Hand-over after the visit to the pool-equipment maker

They make pumps, skimmers and fittings, and dealers keep asking for a cleaner to go with them. They want a tracked robotic pool cleaner, on a cable, for private pools up to 12 x 6 m. It cleans floor, walls and waterline. Plan for 40,000 a year.

**What it must do**
- Travel at least 8 m a minute, climb a tiled wall, and brush as it goes.
- Pass at least 14 m³ of water an hour and hold back dirt down to 80 micrometres.
- Carry 1 kg of wet debris, with room for 2.5 litres.
- Let the owner see how full it is without opening it, and empty it from above without tools.

**Limits**
- No more than 480 long, 440 wide and 350 mm high, to suit the dealers' storage cart. 10 kg dry at most.
- One person lifts it out by one hand, still full of water: allow 200 N on the grip.
- 4 m deep, IP68, chlorinated or salted water, sun, 5 to 40 °C.
- A 12 mm test finger must not reach anything that spins in the pump.
- A 100 N pull on the cable must not reach its connections.
- 1,000 running hours, in cycles of 2.5 hours.

**What it connects to**
- Their poolside box: 30 V DC, 150 W, one data line.
- Their floating three-core cable: 13 mm over the float jacket, 6 mm without it.

**Money**
It has to leave the factory at €160 or less. Dealers will not take it otherwise.

**Their shop**
Press shop, CNC turning and milling, pipe extrusion, a large moulding hall, laser cutting, welding, blow moulding and an electronics line. Regular suppliers cover castings, springs, rubber, foam, motors, bearings, wire goods and plating. They will pay for tooling if it removes assembly time.

**Design reasoning**

**What 72 m² of floor and a wet lift ask for**

A 12 x 6 m pool with 2 m of water has 72 m² of floor and 72 m² of wall. Brushes about 0.26 m wide at 8 m a minute cover 2.1 m² a minute, so one pass takes about 70 minutes and a 2.5 hour cycle allows two. Four load cases matter: 0.4 bar on whatever is sealed, 200 N on the grip, 100 N on the cable, and suction on the filter walls. I take 10 kPa for the last, with the meshes blocked.

**A pump that also holds it to the wall**

The pump moves much water against little head. At 14 m³/h (0.0039 m³/s), 2,800 rpm and 0.3 m, the specific speed is 2800 x √0.0039 / 0.3^0.75 = 430. That calls for an axial impeller; a centrifugal wheel would be large and throttled.

If the pump lay flat, its jet would leave rearward and press nothing to the wall. Upright on the centre line with a basket on each side, it would give the owner two baskets to empty. I stand it upright behind one basket, which is hollowed round it. The motor, seals, impeller and guide vanes then stack beside the basket, and the nozzle tops out at 314 mm.

The impeller is 61 mm across with a 14 mm hub. Its blades rise 15 mm in 84°, a pitch of 64 mm; at 46.7 turns a second over 2,770 mm² that is 30 m³/h without slip. The target needs under half of that. The motor gives 0.25 N m, or 73 W.

Eighteen places round the inlet hold fifteen guard bars and three legs, with gaps under 10 mm. Between the twelve vanes above the impeller an 11.4 mm circle passes where they begin.

**One dry block for three motors**

Each track could have its own sealed motor pod, but then there are three housings to seal and wet cables between them. The cost aim decides for one block with one cover, one board and one socket. Two 36 mm gear motors, each 96.5 mm long, lie end to end across it, and the pump motor stands above them in a tower.

The same aim points to brushed motors, if their makers can show 1,000 hours of brush life; brushless ones would need three more costly drivers. At their ratings the motors draw 4.1 + 2 x 0.8 = 5.7 A at 24 V, or 137 W of the box's 150.

The housing and cover are PC-ABS. Cast aluminium would carry heat better, but it weighs more and needs a coating against salt. The price is a hotter pump motor: 98 W in and 73 W out leaves 25 W, which crosses 3 mm of plastic and about 0.8 mm of air over 0.02 m², a rise near 60 K. The motor has a thermal cut-out.

Sixteen screws close the cover on an EPDM gasket squeezed from 3 to 2.4 mm. Water at 4 m presses the cover on with about 1.2 kN, so depth helps the joint. Each turning shaft has two greased lip seals.

**Tracks that also turn the brushes**

A 12-tooth pinion drives a 48-tooth ring gear inside each rear wheel. The wheel needs 3 N m, and 5.4 at its peak, so the pinion needs 0.75 and 1.35 N m; the gear motor gives 1.5. At 25 rpm and 61.5 mm to the belt's middle, the robot travels 0.16 m/s. Each track can pull 3 / 0.0615 = 49 N, far more than its grip.

Peak tooth force is 5.4 / 0.048 = 113 N. On an acetal pinion 14 mm wide, of module 2, that is about 13 MPa at the root.

The gear motor's own shaft should not carry this force. A stainless output shaft runs in two 6802 bearings, and the motor hangs from it on a rubber-mounted bracket. The bearings' centres are only 7 mm apart and the pinion's middle is 26.5 mm outside the outer one, which therefore sees 120 x 33.5 / 7 = 570 N at peak, within its static rating of at least 0.8 kN.

The track is a toothed TPU loop, moulded 8 mm short in 954 mm. Its stretch replaces a tensioner. It turns the front wheels, whose ring gears turn two brush halves at 100 rpm. A separate brush motor would add seals, wiring and cost for no better cleaning. The wheels run on acetal bushings in water, which saves eight sealed bearings.

**Leaves first, silt second**

Water enters a 230 mm mouth behind the brushes, rises past a check flap and falls into the filter. A single 60 micrometre mesh would soon blind under leaves, so a 150 micrometre filter nests inside the 60 micrometre basket. The inner one holds about 3.2 litres to its rim, 2.0 of them below the inlet's sill.

The lid is clear PC, and a lamp in the block shines at the filter. The lid latches by a finger-lifted hood and swings 100°. Both filters lift out together, or the inner one by its own bar.

There is no gasket at the lid or under the shell, only 0.1 mm between faces, rising to about 2 mm toward the lid's rear corners, which dip as it opens. Suction presses these joints together, and a gasket would make the lid stiff to latch. Some unfiltered water leaks past, most of it at the rear.

**Lifting 200 N and sinking upright**

The grip bridges a well for the hand. Moulded with the shell, it would trap the steel that forms the well, so it is a separate ASA band with four screws. Slanted ribs stiffen its open channel. I expect about 3 mm of sag at 200 N.

Out of the water, a flap behind nine rear windows opens and drains the filter bay, and valves in the floor and tail empty the tub.

The pump's suction shuts them all. Two open 5 mm holes in the tail and two 2.5 mm air vents in the lid's crown would come to 49 mm², and at 0.3 m of suction let in 0.6 x 49 mm² x 2.4 m/s, about 0.25 m³ of unfiltered water an hour. So the tail has umbrella valves too, in wells that give them a flat seat, and the air round the pump leaves through a slot in the nozzle's collar. Only filtered water runs back through that slot, some 0.1 m³ an hour.

Foam floats along both sides leave an estimated 4 N of weight under water. They sit high, and the motor block's cover is raised into the housing to keep air out of the bottom.

**Tooling for 40,000 a year**

At this volume nearly every shaped piece is injection moulded. Each gets draft, even walls, mostly 2 to 3 mm thick, and as few slides as its job allows. The chassis needs one slide on each side for its axles and wheel recesses.

Glass-filled PP serves the chassis, filter bay and wheels. ASA takes the sun outside. Flat rubber parts are die cut, and the motor brackets are stamped. Motors, seals, bearings, connectors and screws are bought.

**Cable, assembly and service**

The cable enters a slotted TPU strain relief at the front corner. Its bare 6 mm lead crosses the fender under a toothed clamp and plugs into the block. No wire crosses a moving joint.

The block is built and closed on the bench, then dropped into the chassis. The brushes go in from below; cable, filter bay, floats, shell, filters and lid follow from above, and wheels, tracks and side plates go on last from the sides. The brush wraps unbutton in place. Tracks, wheels and brush cores can be changed without opening the block, but the side plates must first be pried off, and their snaps may not survive it, so new plates must come with each of these spares. The brush support's screws lie under the shell.

**Check against the brief**

- Size: met, 432 x 392 x 314 mm of 480 x 440 x 350, over brushes, side plates and nozzle.
- Mass: met at about 8 of 10 kg; to be weighed.
- Speed: met, 9.7 m a minute against 8.
- Flow: to be tested; the impeller has margin.
- Filtration: met at the mesh, with 60 micrometres against 80; missed for the water that leaks in past the lid's rear corners. How much that is remains to be tested, as do the other joints, which need seals if suction does not close their 0.1 mm gaps to under 80 micrometres. The lid's rear edge needs a soft rubber lip, whose shape has to be worked out, as it must give way where the corners dip; the lid may then latch more stiffly.
- Debris: 2.5 litres met to the rim, at 3.2; above 2.0 litres it begins to cover the inlet, at 2.5 about two thirds of it. Flow at that fill and carrying 1 kg are to be tested; the inlet must grow if it chokes.
- Visible fill, emptying without tools: met.
- Wall and waterline: to be tested. At 14 m³/h the jet presses with about 3.9 kg/s x 1.4 m/s = 5.5 N against some 4 N of weight, so the cleats need a friction coefficient near 0.7. The jet's rearward lean helps the climb. Parts that rise out at the waterline add weight; if the cleats slip, more foam or flow is needed.
- 4 m and IP68: to be tested.
- Chlorine, salt and sun: to be tested, first on the NBR seals and the PC lid.
- 5 to 40 °C: to be tested; the pump motor may near 100 °C in the warmest water, so its maker must confirm that heat, or a paste must fill the air gap.
- Grip at 200 N, cable at 100 N, filter walls at 10 kPa, 1,000 hours: to be tested.
- Test finger: to be tested. A 12 mm ball cannot pass the bars or the vanes, but a tapered fingertip reaches some way between them. The guard is missed for a child's finger, which can pass between the vanes to the impeller, so vanes and bars must stand closer; how close, what flow that costs, and how the duct's screws, whose 6.6 mm heads go in between the vanes, then reach their places has to be worked out.
- Supply: to be tested at the motors' ratings, where 137 W leaves only 13 W for the cable's losses and the board. With both tracks at their 1.36 A peak the motors would draw (4.1 + 2 x 1.36) x 24 = 164 W, and a pump starting at 8 A would take 8 x 24 = 192 W by itself. So while the pump runs, the board holds both tracks to 1.6 A together, and it holds the pump to 4.1 A from its start, which keeps the motors at 137 W; a jam may then need the pump slowed.
- Cable and data line: drawn for 13 and 6 mm; data on the third core is to be tested with their box.
- Cost: not costed; a priced parts list must show the €160 before tooling is ordered. The single block, brushed motors, shared drive and plain bushings serve it.

Four more weak spots stay open. A strip of about 10 mm between the brush halves goes unbrushed, so passes must overlap. The track cannot be retensioned as it ages; its slack after 1,000 hours has to be worked out. The wheels have no encoders, so heading relies on a motion sensor, whose coverage a pool trial must show. And buoyancy acts only about 3 mm above the centre of mass, by estimate, so the trim needs a tank test, and higher floats if it tips.

The model that follows doesn't have two of the changes named above. Next come:

1. The guard against small fingers: no release without it.
2. The soft lip at the lid's rear edge: it holds up the release too, as the lid changes.

design.py (build123d, millimetres) builds the pieces and their assembly, and ends with product, the parts list, where each made piece names the folder of its shop programs. Its other words: bodies: what moves as one, the first standing still; joins: how the copies of a body hold; joints: a tree, each at 0 in the pose drawn; after: joints that move first; holds_by: the pair that keeps a setting, or hand, or load; stops: copies that meet at the end of a range; couples: gears, screws, belts and cables; rolls: how it runs on the floor; springs: their two ends; cables: drawn only; order: each copy with the way it comes from, and how far; show: about six seconds of the product at work; comes_out: pulls right out; along: threaded on before the wire is fixed; limbs: a latch, tab or flap that bends as part of its piece; yearly: how many are made in a year; spec: the ratings, loads, sizes and flows of such a product; drives: what moves each axis; tools: tool points with their payload. Part 1 of 3:

FILE: design.py
"""Corded, tracked pool cleaner: two geared track drives, an axial pump, a two-stage filter under a clear lid.

x runs across the robot, the front is -y, the floor is z = 0.
"""
import functools
import math

from build123d import *


WALL = 2.5
DRAFT = 0.7
CUT, KEEP = Mode.SUBTRACT, Mode.INTERSECT
SIDES = (-1, 1)
FAR = 400  # beyond every piece

# Running gear
AXLE_Y, AXLE_Z = 144, 66.5
TRACK_X, TRACK_W = 150, 42  # inner edge, width
RIM_R, BELT_T, CLEAT_H = 59.5, 4, 3
WHEEL_TEETH, TRACK_TEETH = 20, 50
TOOTH_H, TOOTH_W = 4, 22  # the track's inner teeth
TRACK_STRETCH = 4  # the loop is drawn as moulded, this much short of the wheelbase, and pulls itself tight
TRACK_SPAN = 2 * AXLE_Y - TRACK_STRETCH
WHEEL_W, WHEEL_RIBS, SHELF_Z, DRUM_R = 39, 24, 24, 54
WHEEL_SLOT = (54.2, 56, 8)  # between the ribs: inner and outer radius, length
HUB_D, HUB_BORE, HUB_Z = 38, 32, 30
CAP_R, CAP_Z, DIMPLE_R = 37, 46, 11
CAP_LEG_R, CAP_LEG_W = 25, 20
STUB_D, STUB_SEAT_X, STUB_BOSS_X, END_PLAY = 25, 149.3, 168, 0.4
MODULE, RING_TEETH, PINION_TEETH, SHIFT, BACKLASH = 2, 48, 12, 0.3, 0.4
PINION_X, PINION_W, RING_ADDENDUM = 151, 14, 0.85  # contact ratio 1.47, and 1.25 with all play taken up
GEAR_CENTRES = MODULE * (RING_TEETH - PINION_TEETH) / 2
DRIVE_Y = AXLE_Y - GEAR_CENTRES
PLATE_HALF, PLATE_CROWN_X, PLATE_EDGE_X, PLATE_ARC = 58.5, 196, 189, (61, 72)  # side plates
PEGS, PEG_D, BARB = [(s * 48, t * 42) for s in SIDES for t in SIDES], 14, 0.4  # from the middle of the side plate

# Brushes
BRUSH_DIP = 36  # their axis lies this far under the line ahead of the front axle
BRUSH_Y = -AXLE_Y - GEAR_CENTRES * math.cos(math.radians(BRUSH_DIP))
BRUSH_Z = AXLE_Z - GEAR_CENTRES * math.sin(math.radians(BRUSH_DIP))
BRUSH_X, BRUSH_LONG, BRUSH_R = 4.6, 126.5, 48  # each blade reaches 2.7 past the floor, and bends there
CORE_D, WRAP_T, WRAP_STRETCH = 44, 2, 0.5
BLADE_ROWS, BLADE_LONG, BLADE_PITCH, BLADE_STEP, BLADE_T = 14, 37, 53, 4.5, 1.6
WRAP_TABS, WRAP_PEGS, WRAP_PEG_Y, WRAP_PEG_D = (12, 46, 80, 114), (16, 62, 108), 5, 3.4
SEAM_GAP, SEAM_RAIL, TAB_REACH, TAB_W = 1.6, 1.2, 5.5, 17
BUTTON_D, BUTTON_HEAD, BUTTON_GRIP = 3.6, 6.4, 0.4
BUTTONS = range(WRAP_TABS[0], WRAP_TABS[-1] + 1, TAB_W)  # through the tabs of both edges in turn
JOURNAL_D, SQUARE, SPINDLE_D, RUN = 16, 9, 10, 0.3
SUPPORT_W, SUPPORT_R, SUPPORT_SCREWS = 8, 23, (-137, -160)

# The skin is lofted through rings: y, half width, fullness and height, each at the front and at the rear.
HEM = (-210, 208, 187, 185, 5.8, 4.6, 84, 84)
SKIRT = (-202, 203, 182, 179, 5.1, 4.5, 137, 137)
CREASE = (-195, 199, 180, 174, 4.4, 4.2, 156, 162)
FLANK_FOOT = (-193, 197, 177, 170, 4.25, 4.1, 161, 168)
FLANK_TOP = (-187, 168, 152, 141, 4.1, 4.5, 193, 252)
SHOULDER = (-183, 165, 147.5, 137, 4.1, 4.5, 195.5, 254.5)
RIM = (-176, 161, 140, 131, 4.4, 4.7, 209, 266)
LID_WAIST = (-163, 153, 129, 121, 4.5, 4.6, 236, 278)
LID_TOP = (-141, 140, 111, 105, 4.5, 4.4, 264, 287)
RING_POINTS = 28  # on each half

# Shell, handle band, grille
SUNK = 2.7  # depth of the side panels and of the band's seat
SHELL_T, BAND_T = 3, 2.5
PANEL = [(-124, 194, 11), (134, 233, 7), (108, 178, 16), (-124, 171, 11)]  # y, z, corner radius
PANEL_EDGE = [(-131, 201, 15), (140, 244, 9), (113, 175, 18), (-131, 168, 14)]
SEAM = [(-93, 150), (-87, 172), (-106, 198), (-98, 222)]  # where the band's arms end
HEM_LINE = [(93, 90, 20), (143, 127, 30), (168, 139, 30), (230, 139, 0)]  # x, z, radius
WELL = [(108, 56, -192, 8), (112, 67, -177, 14), (122, 78, -159, 19), (139, 86, -147, 20), (164, 92, -140.5, 20), (235, 98, -137, 18)]  # z, half width, rear wall, corner radius
DECK_Y, WELL_LIP_R = -122.4, 5
RIM_W, RIM_LIP, LIP_T, LIP_LEAN, LIP_END = 4, 15, 2.6, 8, (92, 128)
SEAT_GAP = 0.1  # between faces that close the water's way
LIP_FOOT, BAY_FLANGE = RIM_W + RIM_LIP * math.tan(math.radians(LIP_LEAN)), 1.6  # the lip's foot inside the rim
HOOKS_X, HOOKS_Y = (20, 60), (-50, -10, 30, 70)  # on the lip's front and on its sides
HOOK_T, HOOK_W, HOOK_H, HOOK_GAP = 2, 3.6, (6, 10), 0.4  # thick, wide, under and over the lip's foot, play to the flange
VENT_AT, VENT_D = (104, -151), 3
LABEL_X, LABEL_Z, LABEL_Y, LABEL_DEEP = 52, 96, -187, 0.5
CATCH_X, CATCH_Z = 19, (203, 212)  # the slot for the latch
GRILLE = [(107, 170, 8), (93, 245, 8)]  # x, z, corner radius
GRID, GRID_PITCH, GRID_HOLE, GRID_Z = (14, 9), (11.3, 6.6), (8.5, 4), 208
GRID_BORDER, GRID_DIMPLE = (2, 1), (5, 2.4, 0.8)  # the outer columns and the top row are blind: wide, high, deep
GRILLE_PEGS, GRILLE_PEG_D = [(s * 85, z) for s in SIDES for z in (182, 214)], 6
TAIL_LIP_X, TAIL_LIP_R = 62, 43
GRIP_X, GRIP_FADE, GRIP_BACK_X, GRIP_TOP = 95, 45, 89, 9
GRIP_RIBS, GRIP_RIB_Y = [(11, 40), (33, -40), (54, 40), (74, -35), (87.5, 0)], -188  # a truss inside the grip: x and slant of each rib, y of their middles
GRIP_ROLL = [(0.12, 6.2), (0.3, 6.8), (0.48, 5.6), (0.64, 2.6), (0.8, 0.9), (0.93, 0.4)]  # height on the flank, swell
BAND_SCREWS = [(s * x, y) for s in SIDES for x, y in ((103, -179.5), (143, -143))]
SHELL_SCREWS, SHELL_BOSS_Z = [(s * 156, y) for s in SIDES for y in (-72, 76)], 165
RELIEF_X, RELIEF_Y, RELIEF_Z, RELIEF_H, RELIEF_D = -132, -199, 118, 60, (24, 21)
RELIEF_SLOTS, RELIEF_SPIGOT, RELIEF_TURN, ELBOW_Z, NOTCH_Z = (17, 31, 45), 18, -27, 89.5, 151
CABLE_D, LEAD_D = 13, 6  # with its floating jacket, and without

# Lid, latch, nozzle
HINGE_X, HINGE_Y, HINGE_Z, ARM_W, HINGE_PIN, HINGE_TIP, LUG_T, LID_OPEN = 76, 151, 238, 16, 8, 7, 5, 100
ARM_Y, ARM_DIP, ARM_EYE = (88, 114), 6.9, 14
HINGE_CORE, HINGE_GRIP, HINGE_SLIT, GATE_FLAT = 3.4, ARM_W + 2 * LUG_T + 0.6, 8.5, 1
LID_EDGE_R, LID_RELIEF, TAIL_GAP = 4, (138, 1.9), 0.3
LID_VENTS, LID_VENT_D = [(101, -64), (101, 71)], 2.5  # in the dam's corners, where what leaks in still meets the filters
ARCH_X, ARCH_Z = 96, 238
LATCH_X, LATCH_REAR, LATCH_Y, LATCH_Z, LATCH_PIN, LATCH_TURN = 43, -115, -129, 259.5, 3, 9
PADDLE_X, PADDLE_Y, PADDLE_Z = 40, -141, 201
POCKET_Z, SPRING_X, SPRING_Y, SPRING_Z, LATCH_DROP = 246, 27, -121, 262, 2.2
SPRING_D, SPRING_WIRE, SPRING_COILS, SPRING_FREE = 7, 0.7, 7, 21
DAM_X, DAM_Y, DAM_R, DAM_T = 107.5, (-71, 78), 48, 1.7  # the lid's wall that closes on the filters
UPSTAND, GRIP_BAR = (1.2, 3), (96, 2.4, 12)  # on the coarse filter's rim: thick, high; wide, thick, high
UPSTAND_Y, UPSTAND_SWING = (22, 30), 1.5  # here it changes from inside the dam to behind it, where the dam needs room to swing
PUMP_Y = 79
BASE_X, BASE_Y, BASE_R, BASE_Z = 58, (33, 121), 22, 289  # the nozzle's base plate
COLLAR_D, COLLAR_Z, NOZZLE_BARB, COLLAR_SLOT = 76, 270, 9, 2
SPOUT = [(288, 38, 41, 117, 37.5, 37.5), (293, 37, 43.5, 116.5, 34, 36.5), (303, 34, 51.5, 115, 29, 32), (318, 25, 73, 111, 18, 19)]  # z, half width, front, rear, their corner radii
MOUTH_EDGE, SPOUT_BLEND = [(55, 318), (86, 309), (118, 292)], 2.5  # y, z of the nozzle's lip; radius at its root

# Chassis
CHEEK_X, CHEEK_IN, RING_X, RING_R = 135, 131.2, 148, 60
TOP_Z = AXLE_Z + RING_R
FLOOR_Z, TUB_T, TUB_FRONT, TAIL_Z = 11, 2.8, -126.5, 80
FENDER = [(-202, 89), (-186, 106), (TUB_FRONT + 1, 106)]
TAIL_RECESS, TAIL_DEEP, TAIL_PADS = [(104, 0, 0), (76, 73, 18)], 7, (-46, 0, 46)
TAIL_BORDER, TAIL_STEP = 7, 1.4
MOUTH_W, MOUTH_Y = 230, (-112.7, -65.4)
RISER_X, RISER_Y, RISER_Z, RISER_LIP, RISER_LEDGE = 75, (-109.2, -68.9), 106, (9, 2.5), 2.5
STAY_X, STAY_T, STAY_GAP = 27, 1.8, 0.3  # two ribs ahead of the riser hold the inlet duct's foot on its ledge
VALVES, VALVE_D, VALVE_STEM, VALVE_HOLES = [(s * 80, 75) for s in SIDES], 26, 4.5, (6, 5.5, 8.5)  # floor drains: number, diameter and radius of their holes
WEEP_AT, WEEP_Z, WEEP_D, WEEP_STEM, WEEP_HOLES = (118, 176), 30, 12, 3, (6, 2.2, 3.6)  # valves that empty the tail while it hangs by the handle
FLAP_PEGS, FLAP_PEG_D, FLAP_Y, FLAP_ROOT, FLAP_OPEN = (-55, 0, 55), 6, RISER_Y[0] + 3.5, 5.5, 75
CHECK_T = 2  # sags 2 under 120 of water, and draws in by 0.4 of its 3.5 seat
STRIP_SIZE, STRIP_Z = (140, 8), RISER_Z + CHECK_T - 0.3
SCRAPER_Y, SCRAPER_T, SCRAPER_Z, SCRAPER_LONG = -61, 2, 2, 236
SPRUE_AT = (0, -15)  # a pip under the floor
CLAMP_X, CLAMP_Y, CLAMP_PITCH, CLAMP_LONG = -114, -142, 20, 14
CLAMP_TEETH, TOOTH_T, CLAMP_BITE = (-4.5, 4.5), 1.8, 1.2  # a third tooth stands between them on the fender
BAY_SCREWS = [(s * 139.3, y) for s in SIDES for y in (-108, 20, 134)]

# Filter bay, filters and floats
BAY = [(134.7, TUB_FRONT, 18), (134.7, 121, 30), (99, 162, 20)]  # x, y, corner radius at its foot
BAY_LEAN, SHELF_X = 2, 96
APRON_X, APRON_Y, APRON_H = 100, (TUB_FRONT - 2.1, TUB_FRONT + 0.5), 5  # laps the tub's front wall, which then holds the bay's against the suction
WING_X, WING_Y, WING_Z, POST_D = 171, (-95, 112), 136, 13.4
DRAINS, DRAIN_W, DRAIN_Z, DRAIN_ROOT, DRAIN_OPEN, FLAP_T = range(-60, 61, 15), 12, (177, 204), 9, 35, 1  # the bars between the windows back the flap against the suction
FLOAT_X, FLOAT_Y, FLOAT_Z = 176, (-40, 210), 225  # they leave the flooded robot 4 N of weight, and keep it upright as it sinks
FLOAT_ARM = (40, 166)  # inner end and top of the arm that runs on under the grille
BASKET_X, BASKET_Y, BASKET_Z, BASKET_T, BASKET_LEAN = 105, (-66, 73), 97, 2, 2
BASKET_RIM, BASKET_LIP = ((-70, 235), (77, 252)), 9.3  # y, z; how far the rim stands beyond the floor
NOTCH_Y, NOTCH_R, NOTCH_RIM_R = 84, 50, 44
NEST = 5  # the coarse filter stands so far inside the basket, which has the fine mesh
SIDE_WINDOW, REAR_WINDOW, FLOOR_WINDOW, WINDOW_Z = (-51, 58), (59, 90), (86, -51, 22), (111, 224)
MESH_T, MESH_LAP, FLOOR_EARS = 0.3, 3, 40  # the outer floor windows reach back over the light
INLET_X, INLET_Y, INLET_Z, INLET_WINDOW, INLET_GRIP = 81, -114, 236, (70, 194, 226), 13

# Motor block
BLOCK_X, BLOCK_Y, BLOCK_Z, BLOCK_T = 123, (14, 144), (40, 94), 3
FLANGE_T, FLANGE_W, PAN_Z, BLOCK_RIBS = 4, (7.3, 11), 43.5, (44, 94)
SIDE_SCREWS = [(x, y) for x in (-110, -55, 0, 55, 110) for y in (BLOCK_Y[0] - 5.5, BLOCK_Y[1] + 5.5)]
END_SCREWS = [(s * (BLOCK_X + 3.6), y) for s in SIDES for y in (42, 85, 131)]
COVER_SCREWS = SIDE_SCREWS + END_SCREWS  # no span of the gasket is over 55
BLOCK_SCREWS = [(s * 82, y) for s in SIDES for y in (BLOCK_Y[0] - 5.5, BLOCK_Y[1] + 5.5)]
GASKET_W, GASKET_H, GROOVE_W, GROOVE_H = 2.2, 3, 3.2, 2.4
TOWER_D, TOWER_Z, TOWER_DRAFT = 68.6, 192, 0.55  # close round the pump motor, whose heat it passes to the water
PUMP_D, PUMP_LONG, PUMP_PCD, PUMP_SHAFT, PUMP_PILOT = 60, 95, 42, 8, 20
PUMP_SEAL, DRIVE_SEAL, DRIVE_BEARING = (8, 22, 7), (15, 26, 7), (15, 24, 5)  # bore, outside, width
NOSE_D, NOSE_X, BEARING_X, BEARING_SEAT = 32, 148.5, (122, 129), 23.92
SEAL_X = BEARING_X[1] + DRIVE_BEARING[2]
SHAFT_D, SHAFT_HUB, SHAFT_COLLAR, SHAFT_TRACK = 15.01, 14.8, 17.5, 14.98  # bearing seats, socket end, collar between the bearings, under the seals
SCREW_RING, RING_SEAT = (4, 1), (6.4, 0.8)  # O-ring under the head of each pump motor screw, and its counterbore
MOTOR_X, MOTOR_FLAT, CRADLE_GAP, CRADLE_Z = 103.5, 3, 0.5, 56
BRACKET_T, BRACKET_W, BRACKET_Z, BRACKET_FOOT, BRACKET_HOLES, BRACKET_SLOT = 2, 62, (47.5, 88.5), 19, (11.5, 23), 3.2
GROMMET_HOLE, GROMMET_D, GROMMET_LIP, SLEEVE_D, SLEEVE_RIM = 7, 10, 2, 4.4, 0.5
MOUNT_Z = (BRACKET_Z[1] - BRACKET_T - GROMMET_LIP, BRACKET_Z[1] + GROMMET_LIP)
SHAFT_X, SHAFT_SET_X, SHAFT_SOCKET, SHAFT_END_D, SHAFT_FLAT, SHAFT_END = 107, 114, 19, 12, 4.5, 12
SHAFT_SHOULDER = PINION_X - SHAFT_X - 0.3  # the pinion seats on the shaft's end, clear of the shoulder
SHAFT_LONG, SHAFT_BORE, SHAFT_TAP = SHAFT_SHOULDER + SHAFT_END, 8.02, 9.5
DUCT_D, DUCT_Z, DUCT_FOOT_Z, DUCT_PCD, VANES, VANE_Z, GUARD_BARS = 70, 216, 204, 56, 12, 250, 18
DUCT_SCREWS, DUCT_SPIGOT = (45, 165, 285), 3
IMPELLER_D, IMPELLER_HUB, IMPELLER_Z, BLADES, BLADE_ARC, BLADE_RISE = 61, 14, (220, 240), 3, 84, 15
SOCKET_AT, SOCKET_Z, SOCKET_D, SOCKET_FLAT, TURRET_D = (-70, 114), 106, 16, 7.4, 42  # a 24 socket spanner enters the turret
SOCKET_RING, SOCKET_GROOVE = (18, 2), (2.7, 1.5)  # O-ring in the socket's flange; its groove's width and depth
WINDOW_AT, WINDOW_D = (55, 29), 12
BOARD_AT, BOARD_SIZE, BOARD_Z, BOARD_T, BOARD_R = (0, 51), (150, 62), 73, 1.6, 3  # it hangs in the housing, its parts and plugs toward the cover
BOARD_HOLES = [(s * 70, t * 26) for s in SIDES for t in SIDES] + [(0, 26)]
PLUGS = {"supply": ((-60, 8), 3.96, 3), "right": ((-22, 16), 2.5, 2), "left": ((22, 16), 2.5, 2), "pump": ((0, -2), 3.96, 2)}  # place on the board, pitch, poles
WIRE_D, WIRE_BEND, WIRE_Y, WIRE_Z = 1.8, 6.5, 86, 48.5
DRYER_AT, DRYER_SIZE = (98, 52), (26, 44, 12)

# Planetary gear motor 36 mm, 24 V, 110 rpm
GEARED_D = 36  # gearbox diameter
GEARED_MOTOR = 35.8  # motor diameter
GEARED_GEAR = 39.5  # gearbox length, longer with each stage
GEARED_CAN = 57  # motor length behind it
GEARED_SHAFT = 8  # shaft diameter
GEARED_FLAT = 7  # shaft thickness at the flat
GEARED_CUT = 15  # length of the flat
GEARED_E = 20  # shaft length from the front face
GEARED_BOSS = 22  # centring boss diameter
GEARED_BH = 2.5  # centring boss height
GEARED_PCD = 28  # bolt circle
GEARED_N = 4  # tapped holes
GEARED_MS = 3  # thread of the holes
GEARED_DEEP = 7  # depth of the holes
TERMINAL_R = GEARED_MOTOR * 0.33

# Thread-forming screws for plastics, stainless: clearance hole, pilot hole and boss for 4.2 and for 3.5
CLEAR, PILOT, BOSS_D = 4.6, 3.3, 8.6
SMALL_CLEAR, SMALL_PILOT, SMALL_BOSS = 3.8, 2.7, 7


def slope(angle):
    return math.tan(math.radians(angle))


def polar(r, angle):
    return r * math.cos(math.radians(angle)), r * math.sin(math.radians(angle))


def outline(points):
    """A closed wire on XY through (x, y) or (x, y, corner radius)."""
    corners, runs = [Vector(*p[:2]) for p in points], []
    for k, p in enumerate(points):
        here, r = corners[k], p[2] if len(p) > 2 else 0
        back, on = (corners[k - 1] - here).normalized(), (corners[(k + 1) % len(points)] - here).normalized()
        if r:
            half = math.radians(back.get_angle(on)) / 2
            runs.append((here + back * (r / math.tan(half)), here + (back + on).normalized() * (r / math.sin(half) - r), here + on * (r / math.tan(half))))
        else:
            runs.append((here,))
    edges = []
    for run, after in zip(runs, runs[1:] + runs[:1]):
        if len(run) == 3:
            edges.append(Edge.make_three_point_arc(*run))
        if (after[0] - run[-1]).length > 1e-6:
            edges.append(Edge.make_line(run[-1], after[0]))
    return Wire(edges)


def inset(points, by):
    """The corners of an outline, moved inward."""
    corners = [Vector(*p[:2]) for p in points]
    turn = math.copysign(1, sum(a.X * b.Y - a.Y * b.X for a, b in zip(corners, corners[1:] + corners[:1])))
    moved = []
    for k, p in enumerate(points):
        a, b = (corners[k] - corners[k - 1]).normalized(), (corners[(k + 1) % len(points)] - corners[k]).normalized()
        at = corners[k] + Vector(-a.Y - b.Y, a.X + b.X) * (turn * by / (1 + a.dot(b)))
        r = p[2] if len(p) > 2 else 0
        moved.append((at.X, at.Y, r and max(r - by * math.copysign(1, turn * a.cross(b).Z), 0.3)))
    return moved


def rect(x0, x1, y0, y1, r=0):
    front, rear = r if isinstance(r, tuple) else (r, r)
    return [(x0, y0, front), (x1, y0, front), (x1, y1, rear), (x0, y1, rear)]


def centred(wide, high, r=0):
    return rect(-wide / 2, wide / 2, -high / 2, high / 2, r)


def both(points):
    """An outline from its half on +x."""
    return list(points) + [(-p[0], *p[1:]) for p in reversed(points) if p[0]]


def prism(points, z0, z1, draft=0.0, on=Plane.XY):
    """The outline drawn from z0 to z1; draft narrows it toward z1."""
    first = on * outline(points).moved(Pos(0, 0, z0))
    if not draft:
        return Solid.extrude(Face(first), on.z_dir * (z1 - z0))
    return Solid.make_loft([first, on * outline(inset(points, abs(z1 - z0) * slope(draft))).moved(Pos(0, 0, z1))], ruled=True)


def block(x0, x1, y0, y1, z0, z1, r=0, draft=0.0):
    return prism(rect(*sorted((x0, x1)), *sorted((y0, y1)), r), z0, z1, draft)


def along_x(points, x0, x1, draft=0.0):
    """Points are (y, z)."""
    return prism(points, x0, x1, draft, Plane.YZ)


def along_y(points, y0, y1, draft=0.0):
    """Points are (x, z)."""
    return prism(points, -y0, -y1, draft, Plane.XZ)


def turned(points, at=(0, 0), on=Plane.XY):
    """The profile (r, z) revolved about the plane's z."""
    return on * Solid.revolve(Face(Plane.XZ * outline(points)), 360, Axis.Z).moved(Pos(*at))


def pin(d, z0, z1, at=(0, 0), draft=0.0, on=Plane.XY):
    """A round of diameter d at z0; draft narrows it toward z1."""
    return turned([(0, z0), (d / 2, z0), (d / 2 - abs(z1 - z0) * slope(draft), z1), (0, z1)], at, on)


def pilot(d, mouth, floor, at, on=Plane.XY):
    """The drafted hole for a thread-forming screw."""
    return pin(d + 0.05, mouth, floor, at, 0.55, on)


def pin_x(d, x0, x1, at, draft=0.0):
    return pin(d, x0, x1, at, draft, Plane.YZ)


def pin_y(d, y0, y1, at, draft=0.0):
    return pin(d, -y0, -y1, at, draft, Plane.XZ)


def pair(*solids):
    """The solids and their twins on the other side."""
    return [*solids, *(s.mirror(Plane.YZ) for s in solids)]


def around(solid, count, start=0.0):
    return [solid.rotate(Axis.Z, start + 360 * k / count) for k in range(count)]


def height(row, y):
    return row[6] + (row[7] - row[6]) * (y - row[0]) / (row[1] - row[0])


def under(row, lift=0.0):
    """All that lies under a ring's plane."""
    return along_x([(-FAR, -FAR), (FAR, -FAR), (FAR, height(row, FAR) + lift), (-FAR, height(row, -FAR) + lift)], -FAR, FAR)


def between(a, b, share):
    return tuple(p + (q - p) * share for p, q in zip(a, b))


def shrunk(row, by, drop=0.0):
    """The ring moved in by so much, on its own plane less drop."""
    y0, y1 = row[0] + by, row[1] - by
    return (y0, y1, row[2] - by, row[3] - by, row[4], row[5], height(row, y0) - drop, height(row, y1) - drop)


def beneath(row, depth):
    """The ring at a depth under the leaning skin."""
    return shrunk(row, 0.92 * depth, 0.4 * depth)


def ring(row, swell=0.0):
    """A closed section of the skin; swell pushes the grip forward."""
    y0, y1, w0, w1, n0, n1 = row[:6]
    half = []
    for k in range(RING_POINTS + 1):
        c, s = polar(1, 180 * k / RING_POINTS - 90)
        n = n0 if s < 0 else n1
        r = (abs(c) ** n + abs(s) ** n) ** (-1 / n)
        share = (1 + r * s) / 2
        x, y = r * c * (w0 + (w1 - w0) * share), y0 + (y1 - y0) * share
        if s < 0:
            y -= swell * (1 + math.cos(math.pi * min(max(x - GRIP_X, 0) / GRIP_FADE, 1))) / 2
        half.append(Vector(x, y, height(row, y)))
    ways = [Vector(half[1].X, 0, 0), Vector(-half[-2].X, 0, 0)]
    steps = list(range(RING_POINTS + 1))
    return Wire([Edge.make_spline(half, ways, parameters=steps, scale=False),
                 Edge.make_spline([Vector(-p.X, p.Y, p.Z) for p in reversed(half)], ways[::-1], parameters=steps, scale=False)])


def lofted(*rows, ruled=True):
    return Solid.make_loft([ring(row) for row in rows], ruled=ruled)


# ---- Shell and lid

@functools.cache
def skin(depth=0.0):
    """The shell's body, or what lies that deep inside it."""
    rows = [between(HEM, SKIRT, -0.1 * depth), SKIRT, CREASE, FLANK_FOOT, FLANK_TOP, SHOULDER, between(SHOULDER, RIM, 1 + 0.3 * depth)]
    return lofted(*(beneath(row, depth) for row in rows))


def flank(share, depth=0.0):
    return beneath(between(FLANK_FOOT, FLANK_TOP, share), depth)


def half_width(row, y):
    y0, y1, w0, w1, n0, n1 = row[:6]
    share = (y - y0) / (y1 - y0)
    n = n0 if share < 0.5 else n1
    return (w0 + (w1 - w0) * share) * (1 - abs(2 * share - 1) ** n) ** (1 / n)


def flank_x(y, z, depth):
    """Half width of the flank at y and z."""
    foot, top = height(flank(0, depth), y), height(flank(1, depth), y)
    return half_width(flank((z - foot) / (top - foot), depth), y)


@functools.cache
def panel(depth=0.0):
    """What is cut away for the side panel on +x, with its sloping border."""
    def spots(points):
        counts = [max(3, round(edge.length / 14)) for edge in outline(PANEL).edges()]
        return [edge @ (k / count) for edge, count in zip(outline(points).edges(), counts) for k in range(count)]

    def border(share, x=None):
        places = [a + (b - a) * share for a, b in zip(spots(PANEL_EDGE), spots(PANEL))]
        points = [Vector(x or flank_x(p.X, p.Y - 0.4 * depth, depth + SUNK * share), p.X, p.Y - 0.4 * depth) for p in places]
        runs = [0.0]
        for a, b in zip(spots(PANEL), spots(PANEL)[1:] + spots(PANEL)[:1]):
            runs.append(runs[-1] + (b - a).length)
        return Wire([Edge.make_spline(points, periodic=True, parameters=runs)])

    return Solid.make_loft([border(-0.3, 220), border(-0.3), border(1.3), border(1.3, 80)], ruled=True)


def band_zone(grow=0.0):
    """All that lies ahead of the seams, between the crease and the shoulder."""
    low, high = (lambda y: height(CREASE, y) + 0.6 - grow), (lambda y: height(SHOULDER, y) + 1.5)
    seam = [(y + grow, z) for y, z in SEAM]
    return along_x([(-FAR, low(-FAR)), (seam[0][0], low(seam[0][0])), *seam[1:-1], (seam[-1][0], high(seam[-1][0])), (-FAR, high(-FAR))], -FAR, FAR)


@functools.cache
def well(grow=0.0):
    """The scoop for the hand, behind and under the grip."""
    rows = [(z - grow * (z < 130) * (130 - z) / 18, w + grow * min(1, (z - 100) / 30), y + grow * min(1, (z - 100) / 40), r + grow) for z, w, y, r in WELL]
    wires = [outline(rect(-w, w, -240 - grow, y, (0, r))).moved(Pos(0, 0, z)) for z, w, y, r in rows]
    return Solid.make_loft(wires[:-1]).fuse(Solid.make_loft(wires[-2:], ruled=True))


@functools.cache
def shell_body(depth=0.0):
    """The skin with the side panels, the band's seat and the well, or what lies that deep inside it."""
    floor = lofted(flank(-0.5, depth + SUNK), flank(1.2, depth + SUNK))
    with BuildPart() as body:
        add(skin(depth))
        add(well(depth), mode=CUT)
        if not depth:
            lip = [e for e in body.edges() if e.center().Y < SKIRT[0] and WELL[0][0] - 1 < e.center().Z < SKIRT[6] and e.length > 20 and abs(e.center().X) < WELL[-1][1]]
            fillet(lip, WELL_LIP_R)
        add(band_zone(depth).fuse(*pair(panel(depth))).cut(floor), mode=CUT)
        add([pin(BOSS_D + 1.6 + 2 * depth, band_seat(y) - depth, 200, (x, y), -1) for x, y in BAND_SCREWS], mode=CUT)
    return body.part


def below_hem(lift=0.0):
    """All under the shell's lower edge, with the notch for the cable."""
    edge = both([(x, z + lift, r) for x, z, r in HEM_LINE] + [(HEM_LINE[-1][0], 0)])
    notch = along_y([(-17, 60), (17, 60), (12.2, NOTCH_Z + lift, 4), (-12.2, NOTCH_Z + lift, 4)], -20, 24)
    return along_y(edge, -FAR, FAR).fuse(notch.moved(Location((RELIEF_X, RELIEF_Y, 0), (0, 0, RELIEF_TURN))))


def grille_outline(by=0.0):
    return inset(both(GRILLE), by)


@functools.cache
def lid_skin(depth=0.0):
    foot = between(RIM, LID_WAIST, -0.15 - 0.05 * depth)
    return lofted(*(shrunk(row, 0.3 + k * depth) for row, k in ((foot, 1.05), (LID_WAIST, 1.18), (between(LID_WAIST, LID_TOP, 1.1 + 0.03 * depth), 1.3))), ruled=False)


def opening(by=0.0):
    """The way into the filter bay."""
    return lofted(*(shrunk(RIM, RIM_W + by + drop * slope(LIP_LEAN), drop) for drop in (30, -20))) & block(-FAR, FAR, DECK_Y + by + 0.5, FAR, 180, FAR, 0, -1)


def tail_lip(grow=0.0):
    return pin_x(2 * (TAIL_LIP_R + grow), -TAIL_LIP_X - grow, TAIL_LIP_X + grow, (HINGE_Y, HINGE_Z)) & block(-FAR, FAR, 140, FAR, 0, FAR)


def hinge_room():
    return block(-LIP_END[0], LIP_END[0], LIP_END[1], FAR, 0, FAR)


def rim_lip(by=0.0):
    """The room round the opening, down to the lower edge of its lip; the lip stops short of the hinges."""
    return opening(by).cut(under(RIM, -RIM_LIP), hinge_room())


def lip_webs():
    """They close the channel behind each end of the lip."""
    return pair(block(LIP_END[0] - 0.8, LIP_END[0] + 1.8, 146, 175, 270, 240, 0, 0.6).cut(under(RIM, -RIM_LIP)))


def lip_hook(x, y, turn):
    """A rib on the lip that reaches down inside the bay's flange, and holds the bay's wall against the suction; its own y points into the bay."""
    z, (down, up), near = height(RIM, y) - RIM_LIP, HOOK_H, BAY_FLANGE + HOOK_GAP
    far, place, foot = near + HOOK_W, Location((x, y, z), (0, 0, turn)), under(RIM, -RIM_LIP)
    gusset = along_x([(-2, -2), (far + 0.1, -2), (far, 3), (-2, up)], -HOOK_T, HOOK_T) & prism(centred(HOOK_T, 20), -2, up, DRAFT)
    finger = along_x([(near, 2), (near + 0.1, -down / 2), (near + 1.7, -down), (far - 0.2, -down), (far, 2)], -HOOK_T, HOOK_T) & prism(centred(HOOK_T - 0.1, 20), 2, -down, DRAFT)
    return gusset.moved(place).cut(foot).fuse(finger.moved(place) & foot)


def lip_hooks():
    foot = shrunk(RIM, LIP_FOOT)
    return pair(*(lip_hook(x, DECK_Y, 0) for x in HOOKS_X), *(lip_hook(half_width(foot, y), y, 90) for y in HOOKS_Y))


def catch_slot():
    return along_y(rect(-CATCH_X, CATCH_X, *CATCH_Z, 1.5), -150, -132)


def band_seat(y):
    return height(CREASE, y) + 0.3


@functools.cache
def make_shell():
    with BuildPart() as shell:
        add(shell_body())
        label = along_y(rect(-LABEL_X, LABEL_X, LABEL_Z, 116, (8, 0)), -FAR, LABEL_Y, -1)
        add(label.cut(skin(LABEL_DEEP).cut(well().moved(Pos(0, 0, -LABEL_DEEP)))), mode=CUT)
        bosses = [pin(BOSS_D, SHELL_BOSS_Z, 200, at, -DRAFT) for at in SHELL_SCREWS]
        add(shell_body(SHELL_T).cut(rim_lip(-LIP_T), *lip_webs(), *bosses) & under(RIM, -SHELL_T), mode=CUT)
        add(opening(), mode=CUT)
        add(lip_hooks())
        add(lid_skin(0.5).cut(under(RIM, -0.5)) & tail_lip())
        add(lid_skin(SHELL_T + 1.1) & tail_lip(0.5), mode=CUT)
        add([below_hem(), along_y(grille_outline(), 140, 230, -1), catch_slot()], mode=CUT)
        add([pilot(PILOT, SHELL_BOSS_Z, SHELL_BOSS_Z + 21, at) for at in SHELL_SCREWS], mode=CUT)
        add([pin(CLEAR, band_seat(y) - SHELL_T - 1, band_seat(y) + 1, (x, y)) for x, y in BAND_SCREWS], mode=CUT)
        add(pair(pin(VENT_D, 205, 220, VENT_AT)), mode=CUT)  # lets the air out from under the deck
    return shell.part


@functools.cache
def band_body(depth=0.0):
    rows = [(shrunk(between(CREASE, FLANK_FOOT, -0.3 - 0.1 * depth), depth), GRIP_ROLL[0][1] - 1.6)]
    rows += [(flank(share, depth), swell + 0.25 * depth * share ** 2) for share, swell in (*GRIP_ROLL, (1.12 + 0.02 * depth, 0.3))]
    return Solid.make_loft([ring(*row) for row in rows])


def grip_back(by=0.0):
    """All that lies behind the grip."""
    return lofted(shrunk(FLANK_TOP, GRIP_TOP - by + 1, 50), shrunk(FLANK_TOP, GRIP_TOP - by, -10))


def band_room(depth):
    """The inside of the band: in the grip it is a channel, open below."""
    back = grip_back(depth).fuse(block(-FAR, FAR, -FAR, FAR, 0, FAR).cut(under(SHOULDER, -1.2 - depth)))
    return band_body(depth).cut(back & block(-GRIP_BACK_X, GRIP_BACK_X, -FAR, 0, 100, 300))


@functools.cache
def make_handle_band():
    with BuildPart() as band:
        add(band_body())
        bosses = [pin(BOSS_D, band_seat(y), 200, (x, y), -DRAFT) for x, y in BAND_SCREWS]
        ribs = pair(*(prism(centred(2, 40), 200, 150, 0.55).moved(Location((x, GRIP_RIB_Y, 0), (0, 0, slant))) for x, slant in GRIP_RIBS))
        add(band_room(BAND_T).cut(*bosses, *ribs), mode=CUT)
        add(grip_back() & block(-GRIP_BACK_X - 1, GRIP_BACK_X + 1, -FAR, 10, 90, 310), mode=CUT)
        feet = [pin(BOSS_D + 0.6, band_seat(y), 165, (x, y)) for x, y in BAND_SCREWS]
        add((band_zone(-0.3) & under(SHOULDER, -1.2)).fuse(*feet), mode=KEEP)
        add(pair(panel()), mode=CUT)
        add(pair(along_x([between(a, b, 0.7) for a, b in zip(PANEL_EDGE, PANEL)], 120, 200)), mode=CUT)
        add([pilot(PILOT, band_seat(y), band_seat(y) + (26 if y < -160 else 28.5), (x, y)) for x, y in BAND_SCREWS], mode=CUT)
    return band.part


def bay_rear(z):
    """y of the bay's rear wall."""
    return BAY[-1][1] - (z - TOP_Z) * slope(BAY_LEAN)


@functools.cache
def grille_body(depth=0.0):
    return lofted(flank(-0.2, 1 + depth), flank(1.1, 1 + depth))


def grille_holes(blind=False):
    (columns, rows), (dx, dz), (w, h, *_), (side, top) = GRID, GRID_PITCH, GRID_DIMPLE if blind else GRID_HOLE, GRID_BORDER
    spots = [((i - (columns - 1) / 2) * dx, GRID_Z + (k - (rows - 1) / 2) * dz) for i in range(columns) for k in range(rows) if blind != (side <= i < columns - side and k < rows - top)]
    return [along_y(rect(x - w / 2, x + w / 2, z - h / 2, z + h / 2), 150, 205, -0.5) for x, z in spots]


@functools.cache
def make_rear_grille():
    with BuildPart() as grille:
        add(grille_body() & along_y(grille_outline(0.2), 140, 230))
        pegs = [pin_y(GRILLE_PEG_D + 3, bay_rear(z) + (FLAP_T if z > GRID_Z else 0) + 0.15, 200, (x, z), -DRAFT) for x, z in GRILLE_PEGS]
        add(grille_body(BAND_T).cut(*pegs), mode=CUT)
        add(grille_holes(), mode=CUT)
        add([dimple.cut(grille_body(GRID_DIMPLE[2])) for dimple in grille_holes(blind=True)], mode=CUT)
        for x, z in GRILLE_PEGS:  # barbed half tips, which snap through the bay's wall as the upper and lower pegs spring together
            r, catch, out = GRILLE_PEG_D / 2 - 0.1, WALL + 0.2 - bay_rear(z), math.copysign(GRILLE_PEG_D, z - GRID_Z)
            add(turned([(0, catch - 6), (r, catch - 6), (r - 0.06, catch), (r - 0.5, catch + 2.5), (0, catch + 2.5)], (x, z), Plane.XZ))
            add(turned([(0, catch), (r + 0.1 + BARB, catch), (r - 0.5, catch + 2.4), (0, catch + 2.4)], (x, z), Plane.XZ) & block(x, x + math.copysign(2, x), 0, FAR, *sorted((z, z + out))))
            add(pin_y(3.6, -catch - 3, 0.5 + bay_rear(z) + (24 if z < GRID_Z else 13), (x, z), 0.5), mode=CUT)
            add(along_y(rect(x - GRILLE_PEG_D, x + GRILLE_PEG_D, *sorted((z, z - out))), -catch - 3, bay_rear(z) + 0.15, 0.5), mode=CUT)
    return grille.part


def base_outline(by=0.0):
    return inset(rect(-BASE_X, BASE_X, *BASE_Y, BASE_R), by)


def latch_pocket(by=0.0):
    return block(-LATCH_X - by, LATCH_X + by, -200, LATCH_REAR + by, POCKET_Z - by, 275, (0, 6 + by), -DRAFT)


def pin_slot(d, x0, x1, y, z, way):
    """A slot round a pin along x, open upward (1) or downward (-1)."""
    r, end = d / 2 + 0.1, z + way * 30
    return along_x([(y - r, z - way * r, r - 0.01), (y + r, z - way * r, r - 0.01), (y + r + 0.4, end), (y - r - 0.4, end)], x0, x1)


def filter_top(lift=0.0):
    """All that lies under the basket's rim."""
    (y0, z0), (y1, z1) = BASKET_RIM
    return under((y0, y1, 0, 0, 0, 0, z0, z1), lift)


@functools.cache
def lid_body(depth=0.0):
    """The lid with the raised seat for the nozzle, or what lies that deep inside it."""
    seat = prism(base_outline(depth - 6.5), 262, BASE_Z - 0.6 - depth * 1.8, 5)
    dome = (lid_skin(depth) & under(LID_TOP, -depth)).solid()
    return dome.fillet(LID_EDGE_R - depth, dome.faces().sort_by(Axis.Z)[-1].edges()).fuse(seat)


def under_lid():
    """All under the lid's edge, which is relieved at the rear, where it dips as the lid opens."""
    start, most = LID_RELIEF
    edge = [(y, height(RIM, y) + SEAT_GAP + relief) for y, relief in ((-FAR, 0), (start, 0), (RIM[1], most), (FAR, most))]
    return along_x(edge + [(FAR, 0), (-FAR, 0)], -FAR, FAR)


def dam(by=0.0):
    """The room over the filters, which curves round the pump, or what lies that far inside it."""
    draft, more = (DRAFT, 1) if by else (-DRAFT, 0)
    room = block(by - DAM_X, DAM_X - by, DAM_Y[0] + by, DAM_Y[1] - by, 230 - more, 295 + more, 8 - by, draft)
    return room.cut(pin(2 * (DAM_R + by), 228, 297, (0, NOTCH_Y), -draft))


@functools.cache
def make_lid():
    with BuildPart() as lid:
        add(lid_body())
        with BuildPart(mode=Mode.PRIVATE) as inside:
            add(block(-ARCH_X - 3.4, ARCH_X + 3.4, -240, WELL[-1][2] + 2, 200, 290, (0, 20), -DRAFT))  # the wall behind the hand's way
            add(block(-ARCH_X - 1.6, ARCH_X + 1.6, -250, WELL[-1][2] + 0.2, 199, 291, (0, 18), DRAFT), mode=CUT)
            add(latch_pocket(WALL) & block(-FAR, FAR, PADDLE_Y + 0.1, 0, 0, FAR))
            add(pair(block(LATCH_X + 1, LATCH_X + 2 * WALL + 0.3, LATCH_Y - 6.5, LATCH_Y + 5, LATCH_Z - 4, 275, 0, -DRAFT)))
            add(dam().cut(dam(DAM_T), filter_top(BASKET_T + SEAT_GAP / 2)))
            for x in (-HINGE_X, HINGE_X):  # frames that place the hinge arms
                frame = rect(x - ARM_W / 2, x + ARM_W / 2, *ARM_Y)
                add(prism(inset(frame, -1.8), 270, 290).cut(prism(inset(frame, -0.2), 260, 300), under(LID_TOP, -WALL - 2.5)))
        add(lid_body(WALL).cut(*inside.part.solids()), mode=CUT)
        add([under_lid(), tail_lip(TAIL_GAP), along_y(rect(-ARCH_X, ARCH_X, 150, ARCH_Z, (0, 20)), -FAR, WELL[-1][2] - 3)], mode=CUT)
        add([latch_pocket(), block(-LATCH_X, LATCH_X, -200, PADDLE_Y, 200, POCKET_Z + 1)], mode=CUT)
        add(pair(pin_slot(LATCH_PIN, LATCH_X - 1, LATCH_X + WALL + 0.2, LATCH_Y, LATCH_Z, 1), pin_slot(LATCH_PIN, LATCH_X + WALL + 0.2, LATCH_X + 8, LATCH_Y, LATCH_Z, -1)), mode=CUT)
        add(pair(pin(SPRING_D - 2 * SPRING_WIRE - 1, POCKET_Z, POCKET_Z + 3, (SPRING_X, SPRING_Y), 5)))
        add(pair(block(9, 11, LATCH_REAR - 4, LATCH_REAR + 1, POCKET_Z - 1, height(LID_TOP, LATCH_REAR) - BAND_T - LATCH_DROP, 0, DRAFT)))  # the latch's stops
        add([prism(base_outline(-0.3), BASE_Z - WALL, 300), pin(COLLAR_D + 0.4, 275, 300, (0, PUMP_Y))], mode=CUT)
        add(block(-3, 3, BASE_Y[1] - 1, BASE_Y[1] + 1.3, BASE_Z - WALL, 300), mode=CUT)  # room for the nozzle's gate mark
        add(pair(*(pin(LID_VENT_D, height(LID_TOP, y) - WALL - 1, BASE_Z, (x, y)) for x, y in LID_VENTS)), mode=CUT)  # the air leaves as it sinks
    return lid.part


def latch_catch():
    """Its lower slope rides over the deck's edge as the lid shuts."""
    top = CATCH_Z[1] - 0.3
    return along_x([(PADDLE_Y - 1, top), (PADDLE_Y + 3, top), (PADDLE_Y + 7, top - 0.6), (PADDLE_Y + 7, top - 1.4), (PADDLE_Y + 2, top - 7.4), (PADDLE_Y - 1, top - 7.4)], 1 - CATCH_X, CATCH_X - 1)


def catch_pockets():
    return [block(x - 2.2, x + 2.2, PADDLE_Y, PADDLE_Y + 10, 190, CATCH_Z[1] - 2.6, 0, 1) for x in (-13.6, -6.8, 0, 6.8, 13.6)]


@functools.cache
def make_latch():
    """The fingers lift the hood's front edge, which stands 20 ahead of the paddle, over the open well."""
    with BuildPart() as latch:
        add(lid_body() & block(0.4 - LATCH_X, LATCH_X - 0.4, -200, LATCH_REAR - 1.3, ARCH_Z, 300, (0, 6)))
        with BuildPart(mode=Mode.PRIVATE) as inside:
            add(pair(block(LATCH_X - 4, LATCH_X + 2, -170, LATCH_Y + 4.5, LATCH_Z - 4.5, 275, 0, -DRAFT)))  # cheeks for the pins
            add(pair(pin(SPRING_D + 2.6, SPRING_Z, 275, (SPRING_X, SPRING_Y - 0.5)), pin(SPRING_D - 2 * SPRING_WIRE - 1, SPRING_Z, SPRING_Z - 2.5, (SPRING_X, SPRING_Y), 5)))
        add(lid_body(BAND_T).cut(*inside.part.solids()), mode=CUT)
        paddle = along_x([(PADDLE_Y - 2.2, PADDLE_Z), (PADDLE_Y - 0.5, PADDLE_Z), (PADDLE_Y + 0.15, 270), (PADDLE_Y - 2.9, 270)], -PADDLE_X, PADDLE_X)
        add(paddle & along_y(both([(PADDLE_X - 0.9, PADDLE_Z, 8), (PADDLE_X - 0.1, 280)]), -160, -130) & lid_body(1).fuse(block(-50, 50, -160, -130, 190, ARCH_Z)))
        add(latch_catch().cut(*catch_pockets()) & block(1.1 - CATCH_X, CATCH_X - 1.1, -FAR, 0, CATCH_Z[1], PADDLE_Z, 0, 1))
        add(pair(pin_x(LATCH_PIN - 0.04, LATCH_X - 8, LATCH_X + 1, (LATCH_Y, LATCH_Z))), mode=CUT)
    return latch.part

def spout(depth=0.0):
    """The hood that leans the jet to the rear."""
    wires = []
    for z, w, y0, y1, front, rear in SPOUT:
        lean = depth * (1 + (z - SPOUT[0][0]) / 15)
        wires.append(outline(rect(depth - w, w - depth, y0 + lean, y1 - depth, (front - (depth + lean) / 2, rear - depth))).moved(Pos(0, 0, z if wires else z - 1 - 2 * depth)))
    return Solid.make_loft(wires)


def over_mouth(lift=0.0):
    (y0, z0), (y1, z1), (y2, z2) = MOUTH_EDGE
    return along_x([(y0, z0 + lift), (y1, z1 + lift, 90), (y2, z2 + lift), (y2 + 20, z2 + lift), (y2 + 20, 340), (y0, 340)], -60, 60)


@functools.cache
def make_nozzle():
    r, catch = COLLAR_D / 2, BASE_Z - 2 * WALL - 0.2
    with BuildPart() as nozzle:
        with BuildSketch(Plane.XY.offset(BASE_Z - WALL)):
            with Locations((0, sum(BASE_Y) / 2)):
                RectangleRounded(2 * BASE_X, BASE_Y[1] - BASE_Y[0], BASE_R)
        extrude(amount=WALL)
        fillet(nozzle.edges().group_by(Axis.Z)[-1], 1)
        add(spout().cut(over_mouth()))
        fillet([edge for wire in nozzle.faces().filter_by(Plane.XY).sort_by(SortBy.AREA)[-2].inner_wires() for edge in wire.edges()], SPOUT_BLEND)
        add(turned([(0, COLLAR_Z), (r - 0.2, COLLAR_Z), (r, BASE_Z - 1), (0, BASE_Z - 1)], (0, PUMP_Y)))
        add(turned([(r - 1, catch - 3), (r - 0.3, catch - 3), (r + 0.3 + BARB, catch), (r - 1, catch)], (0, PUMP_Y)) & block(-FAR, FAR, PUMP_Y - NOZZLE_BARB, PUMP_Y + NOZZLE_BARB, 0, FAR))
        add(pin(COLLAR_D - 3.8, COLLAR_Z, BASE_Z - WALL - 1.5, (0, PUMP_Y), DRAFT), mode=CUT)
        add(spout(WALL), mode=CUT)
        add(block(-COLLAR_SLOT / 2, COLLAR_SLOT / 2, PUMP_Y + r - 4, PUMP_Y + r + 1, COLLAR_Z - 1, BASE_Z - 2 * WALL, 0, 1), mode=CUT)  # lets the air out from round the pump
    return nozzle.part


def arm_outline():
    y, z, top = HINGE_Y, HINGE_Z, lambda at: height(LID_TOP, at) - WALL
    return [(y + 7.5, z - 2, 4.5), (y + 2, z + 7.5, 4.5), (y - 30, z - ARM_DIP, 4), (ARM_Y[1], z + 1, 4), (ARM_Y[1], top(ARM_Y[1])), (ARM_Y[0], top(ARM_Y[0])),
            (ARM_Y[0], top(ARM_Y[0]) - 7), (ARM_Y[1] - 10, z + 22, 8), (ARM_Y[1] - 10, z - 3, 10), (y - 33, z - 21, 10)]


@functools.cache
def make_hinge_arm():
    """A gooseneck, which carries the lid back over the shell's rim and then leans on it."""
    with BuildPart() as arm:
        add([along_x(arm_outline(), 0, ARM_W / 2, DRAFT), pin_x(ARM_EYE, 0, ARM_W / 2, (HINGE_Y, HINGE_Z), DRAFT)])
        add(along_x(inset(arm_outline(), 3), WALL / 2, ARM_W, -DRAFT).cut(pin_x(ARM_EYE - 0.6, 0, ARM_W, (HINGE_Y, HINGE_Z), 2)), mode=CUT)
        add(pin_x(HINGE_PIN + 0.2, 0, ARM_W, (HINGE_Y, HINGE_Z), -0.6), mode=CUT)
        mirror(about=Plane.YZ)
    return arm.part


@functools.cache
def make_hinge_pin():
    """Its split tip snaps through the outer lug, and its step stops there."""
    body, r, end, step = HINGE_PIN / 2, HINGE_TIP / 2, HINGE_GRIP, HINGE_GRIP - LUG_T - 0.3
    with BuildPart() as hinge:
        add(turned([(0, 0), (body - 0.4, 0), (body, 0.4), (body, step - 0.3), (r, step), (r, end), (r - 0.5, end + 3), (0, end + 3)]))
        add(turned([(0, end), (r + 0.1 + BARB, end), (r - 0.5, end + 2.9), (0, end + 2.9)]) & block(-5, 5, -1.8, 1.8, 0, FAR))
        add(along_y(rect(-0.6, 0.6, end - HINGE_SLIT, end + 4, (0.5, 0)), -5, 5), mode=CUT)
        add(pin(HINGE_CORE, 0, end / 2, draft=0.6), mode=CUT)
        add(block(body - GATE_FLAT, HINGE_PIN, -body, body, 0, 2.6), mode=CUT)  # keeps the gate mark off the running face
    return hinge.part


@functools.cache
def make_strain_relief():
    (foot, top), r = RELIEF_D, RELIEF_SPIGOT / 2 + 0.15
    with BuildPart() as relief:
        add(turned([(CABLE_D / 2, -10), (r - 0.8, -10), (r, -8.5), (r, 0), (foot / 2, 0, 0.8), (top / 2, RELIEF_H, 1.5), (CABLE_D / 2, RELIEF_H)]))
        slots = [(s, z) for s in SIDES for z in RELIEF_SLOTS if (s, z) != (1, RELIEF_SLOTS[1])]
        add([along_x(rect(*sorted((s * 3.5, s * 20)), z - 2, z + 2, 1.2), -20, 20) for s, z in slots], mode=CUT)
        add(lead_slot(), mode=CUT)
        add(along_y(rect(3.5, 8.5, 24, NOTCH_Z - RELIEF_Z - 0.4, 1), 6, 17, 1))  # a lug under the shell's edge keeps it in
    return relief.part


def lead_slot():
    """The lead's way out of the strain relief and its socket."""
    return block(-LEAD_D / 2 - 1, LEAD_D / 2 + 1, 0, 16, -11.5, 0, 0, -2).rotate(Axis.Z, RELIEF_TURN)


# ---- Chassis and filter bay

def stadium(r, lift=0.0):
    return rect(-AXLE_Y - r, AXLE_Y + r, AXLE_Z - r + lift, AXLE_Z + r + lift, r)


def tub_profile(depth=0.0):
    r, top = AXLE_Z - FLOOR_Z - depth, TOP_Z + depth
    return [(TUB_FRONT + 3.5 + depth, FLOOR_Z + depth, 8 - depth), (AXLE_Y + r - 0.6, FLOOR_Z + depth, r - 1), (AXLE_Y + r + 0.8, top), (TUB_FRONT - 0.4 + depth, top)]


@functools.cache
def tub_body(depth=0.0):
    """The tub with the stepped recess and the three pads in its tail, or what lies that deep inside it."""
    rear, x = AXLE_Y + AXLE_Z - FLOOR_Z - depth, CHEEK_X if not depth else CHEEK_IN
    with BuildPart() as tub:
        add(along_x(tub_profile(depth), -CHEEK_X + 1, CHEEK_X - 1))
        floor = along_x([(100, FLOOR_Z - 4 + depth), (rear - TAIL_DEEP - 1, FLOOR_Z + 11 + depth, 42 - depth), (rear - TAIL_DEEP, 90), (100, 90)], -FAR, FAR)
        pads = [along_x([(125, FLOOR_Z + depth + 1), (rear - 11, FLOOR_Z + depth + 5, 26 - depth), (rear - 10.4, 70), (125, 70)], -FAR, FAR)
                & along_y(inset([(x - 14, 0), (x + 14, 0), (x + 16, 80), (x - 16, 80)], depth), 110, 210) for x in TAIL_PADS]
        add(along_y(inset(both(TAIL_RECESS), TAIL_BORDER - depth), 105, 210).cut(floor, *pads), mode=CUT)
        add(along_y(inset(both(TAIL_RECESS), -depth), AXLE_Y - 6 - depth, 210).cut(along_x(tub_profile(depth + TAIL_STEP), -FAR, FAR)), mode=CUT)
        if depth:
            add(block(-CHEEK_IN + 0.1, CHEEK_IN - 0.1, -FAR, FAR, 0, TOP_Z + 10, 0, -0.5), mode=KEEP)
    return tub.part


def fender_profile(drop=0.0):
    """The fender's upper line, or one that far under it."""
    (y0, z0), (y1, z1), (y2, z2) = FENDER
    return [(y0, z0 - 1.5 * drop), (y1 + 0.45 * drop, z1 - drop, 8 - drop), (y2, z2 - drop)]


def elbow(depth=0.0):
    """The round-bottomed socket for the strain relief."""
    r, foot = RELIEF_D[0] / 2 - depth * 1.07, ELBOW_Z + depth
    return turned([(0, foot), (r + 0.3 - depth * 0.2, foot, r - 1), (r, RELIEF_Z + depth), (0, RELIEF_Z + depth)], (RELIEF_X, RELIEF_Y))


def riser(by=0.0):
    """The water's way from the mouth to the basket, or that much wider; its top plugs into the inlet duct, which stands on its ledge."""
    def level(x, ys, z, k=1, r=2):
        return outline(rect(-x - by * k, x + by * k, ys[0] - by, ys[1] + by, r + by)).moved(Pos(0, 0, z))
    (y0, y1), ledge = RISER_Y, BASKET_Z - WALL + by
    foot = [level(MOUTH_W / 2 + 0.5 - by * 0.2, MOUTH_Y, FLOOR_Z - 1 + by, 1.1, 8), level(RISER_X + RISER_LEDGE + 1, (y0 - RISER_LEDGE, y1 + RISER_LEDGE), ledge, r=1)]
    top = [level(RISER_X + 0.6, (y0 + 0.1, y1 - 0.1), ledge), level(RISER_X, (y0 + 0.4, y1 - 0.4), RISER_Z - WALL + by)]
    return Solid.make_loft(foot, ruled=True).fuse(Solid.make_loft(top, ruled=True))


def riser_throat():
    return block(4 - RISER_X, RISER_X - 4, RISER_Y[0] + RISER_LIP[0], RISER_Y[1] - RISER_LIP[1], RISER_Z - 5, RISER_Z + 1, 5)


def inlet_stays():
    """Their slopes lead the inlet duct in as the basket is lowered."""
    y = INLET_Y - STAY_GAP
    profile = [(TUB_FRONT, FLOOR_Z), (INLET_Y + 1, FLOOR_Z), (INLET_Y + 1, BASKET_Z), (y, BASKET_Z), (y - 0.1, BASKET_Z + 4), (y - 3, RISER_Z), (TUB_FRONT, RISER_Z)]
    return pair(along_x(profile, 0, FAR) & block(STAY_X - STAY_T / 2, STAY_X + STAY_T / 2, -FAR, 0, RISER_Z, FLOOR_Z + 1, 0, -0.5))


def nose_slot(by=0.0):
    """Its sides set the pinion's distance from the wheel."""
    r = NOSE_D / 2 + 0.2 + by
    return rect(DRIVE_Y - r, DRIVE_Y + r, AXLE_Z - r - 0.2, TOP_Z + 20, (r, 0))


def journal_bore():
    return pin_x(JOURNAL_D + RUN, CHEEK_IN - 1, PINION_X, (BRUSH_Y, BRUSH_Z), -0.5)


def cheek():
    """The side wall on +x, with all that its slide forms."""
    axles, brush = [(s * AXLE_Y, AXLE_Z) for s in SIDES], (BRUSH_Y, BRUSH_Z)
    with BuildPart() as side:
        add(along_x(stadium(RING_R), CHEEK_IN, CHEEK_X))
        add(Solid.make_loft([Plane.YZ.offset(x) * outline(stadium(RING_R - less, less)) for x, less in ((CHEEK_X, 0), (RING_X, 0.25))], ruled=True))
        add(along_x(stadium(RING_R - 3), CHEEK_X, RING_X + 1, -DRAFT), mode=CUT)
        add([along_x(rect(y - 4.3, y + 4.3, TOP_Z - 17, TOP_Z - 1, (4.2, 0)), CHEEK_X, x + 4.4, DRAFT) for x, y in BAY_SCREWS if x > 0])
        add([along_x(rect(y - 1.1, y + 1.1, AXLE_Z - RING_R + 2, TOP_Z - 2), CHEEK_X, RING_X - 3, DRAFT) for y in (-88, 0, 76)])
        for y, z in axles:  # stub axles on gussets; two gussets key the bushing
            add(pin_x(STUB_D + 0.4, CHEEK_X, TRACK_X + HUB_Z + END_PLAY, (y, z), 0.5))
            add([along_x([(y + a, z + b) for a, b in (polar(11, t - 6), polar(19, t - 3.5), polar(19, t + 3.5), polar(11, t + 6))], CHEEK_X, STUB_SEAT_X, DRAFT) for t in (45, 135, 225, 315)])
            add([along_x([(y + a, z + b) for a, b in (polar(16.6, t - 3), polar(18.6, t - 2.7), polar(18.6, t + 2.7), polar(16.6, t + 3))], STUB_SEAT_X, STUB_SEAT_X + 1.2) for t in (45, 225)])
            add(pin_x(STUB_D - 2 * WALL - 0.8, CHEEK_X, 190, (y, z), -0.5), mode=CUT)
            add(pin_x(BOSS_D + 0.6, CHEEK_X, STUB_BOSS_X, (y, z), 0.5))
            add(pilot(PILOT, STUB_BOSS_X, CHEEK_X + 1, (y, z), Plane.YZ), mode=CUT)
        add(pin_x(JOURNAL_D + 2 * WALL + 1, CHEEK_X, PINION_X - END_PLAY, brush, DRAFT))
        add(journal_bore(), mode=CUT)
        add([pilot(PILOT, TOP_Z, TOP_Z - 14.5, (x, y)) for x, y in BAY_SCREWS if x > 0], mode=CUT)
    return side.part


def cheek_holes():
    """For the side plates' pegs and the motor block's noses."""
    return pair(*(pin_x(PEG_D + 0.2, CHEEK_IN - 1, CHEEK_X + 1, (y, AXLE_Z + z)) for y, z in PEGS), along_x(nose_slot(), CHEEK_IN - 1, RING_X + 1, -DRAFT))


def valve_holes():
    count, d, r = VALVE_HOLES
    holes = [(VALVE_STEM, 0, 0), *((d, *polar(r, 360 * k / count)) for k in range(count))]
    return [pin(size, FLOOR_Z - 1, FLOOR_Z + TUB_T + 1, (x + dx, y + dy)) for x, y in VALVES for size, dx, dy in holes]
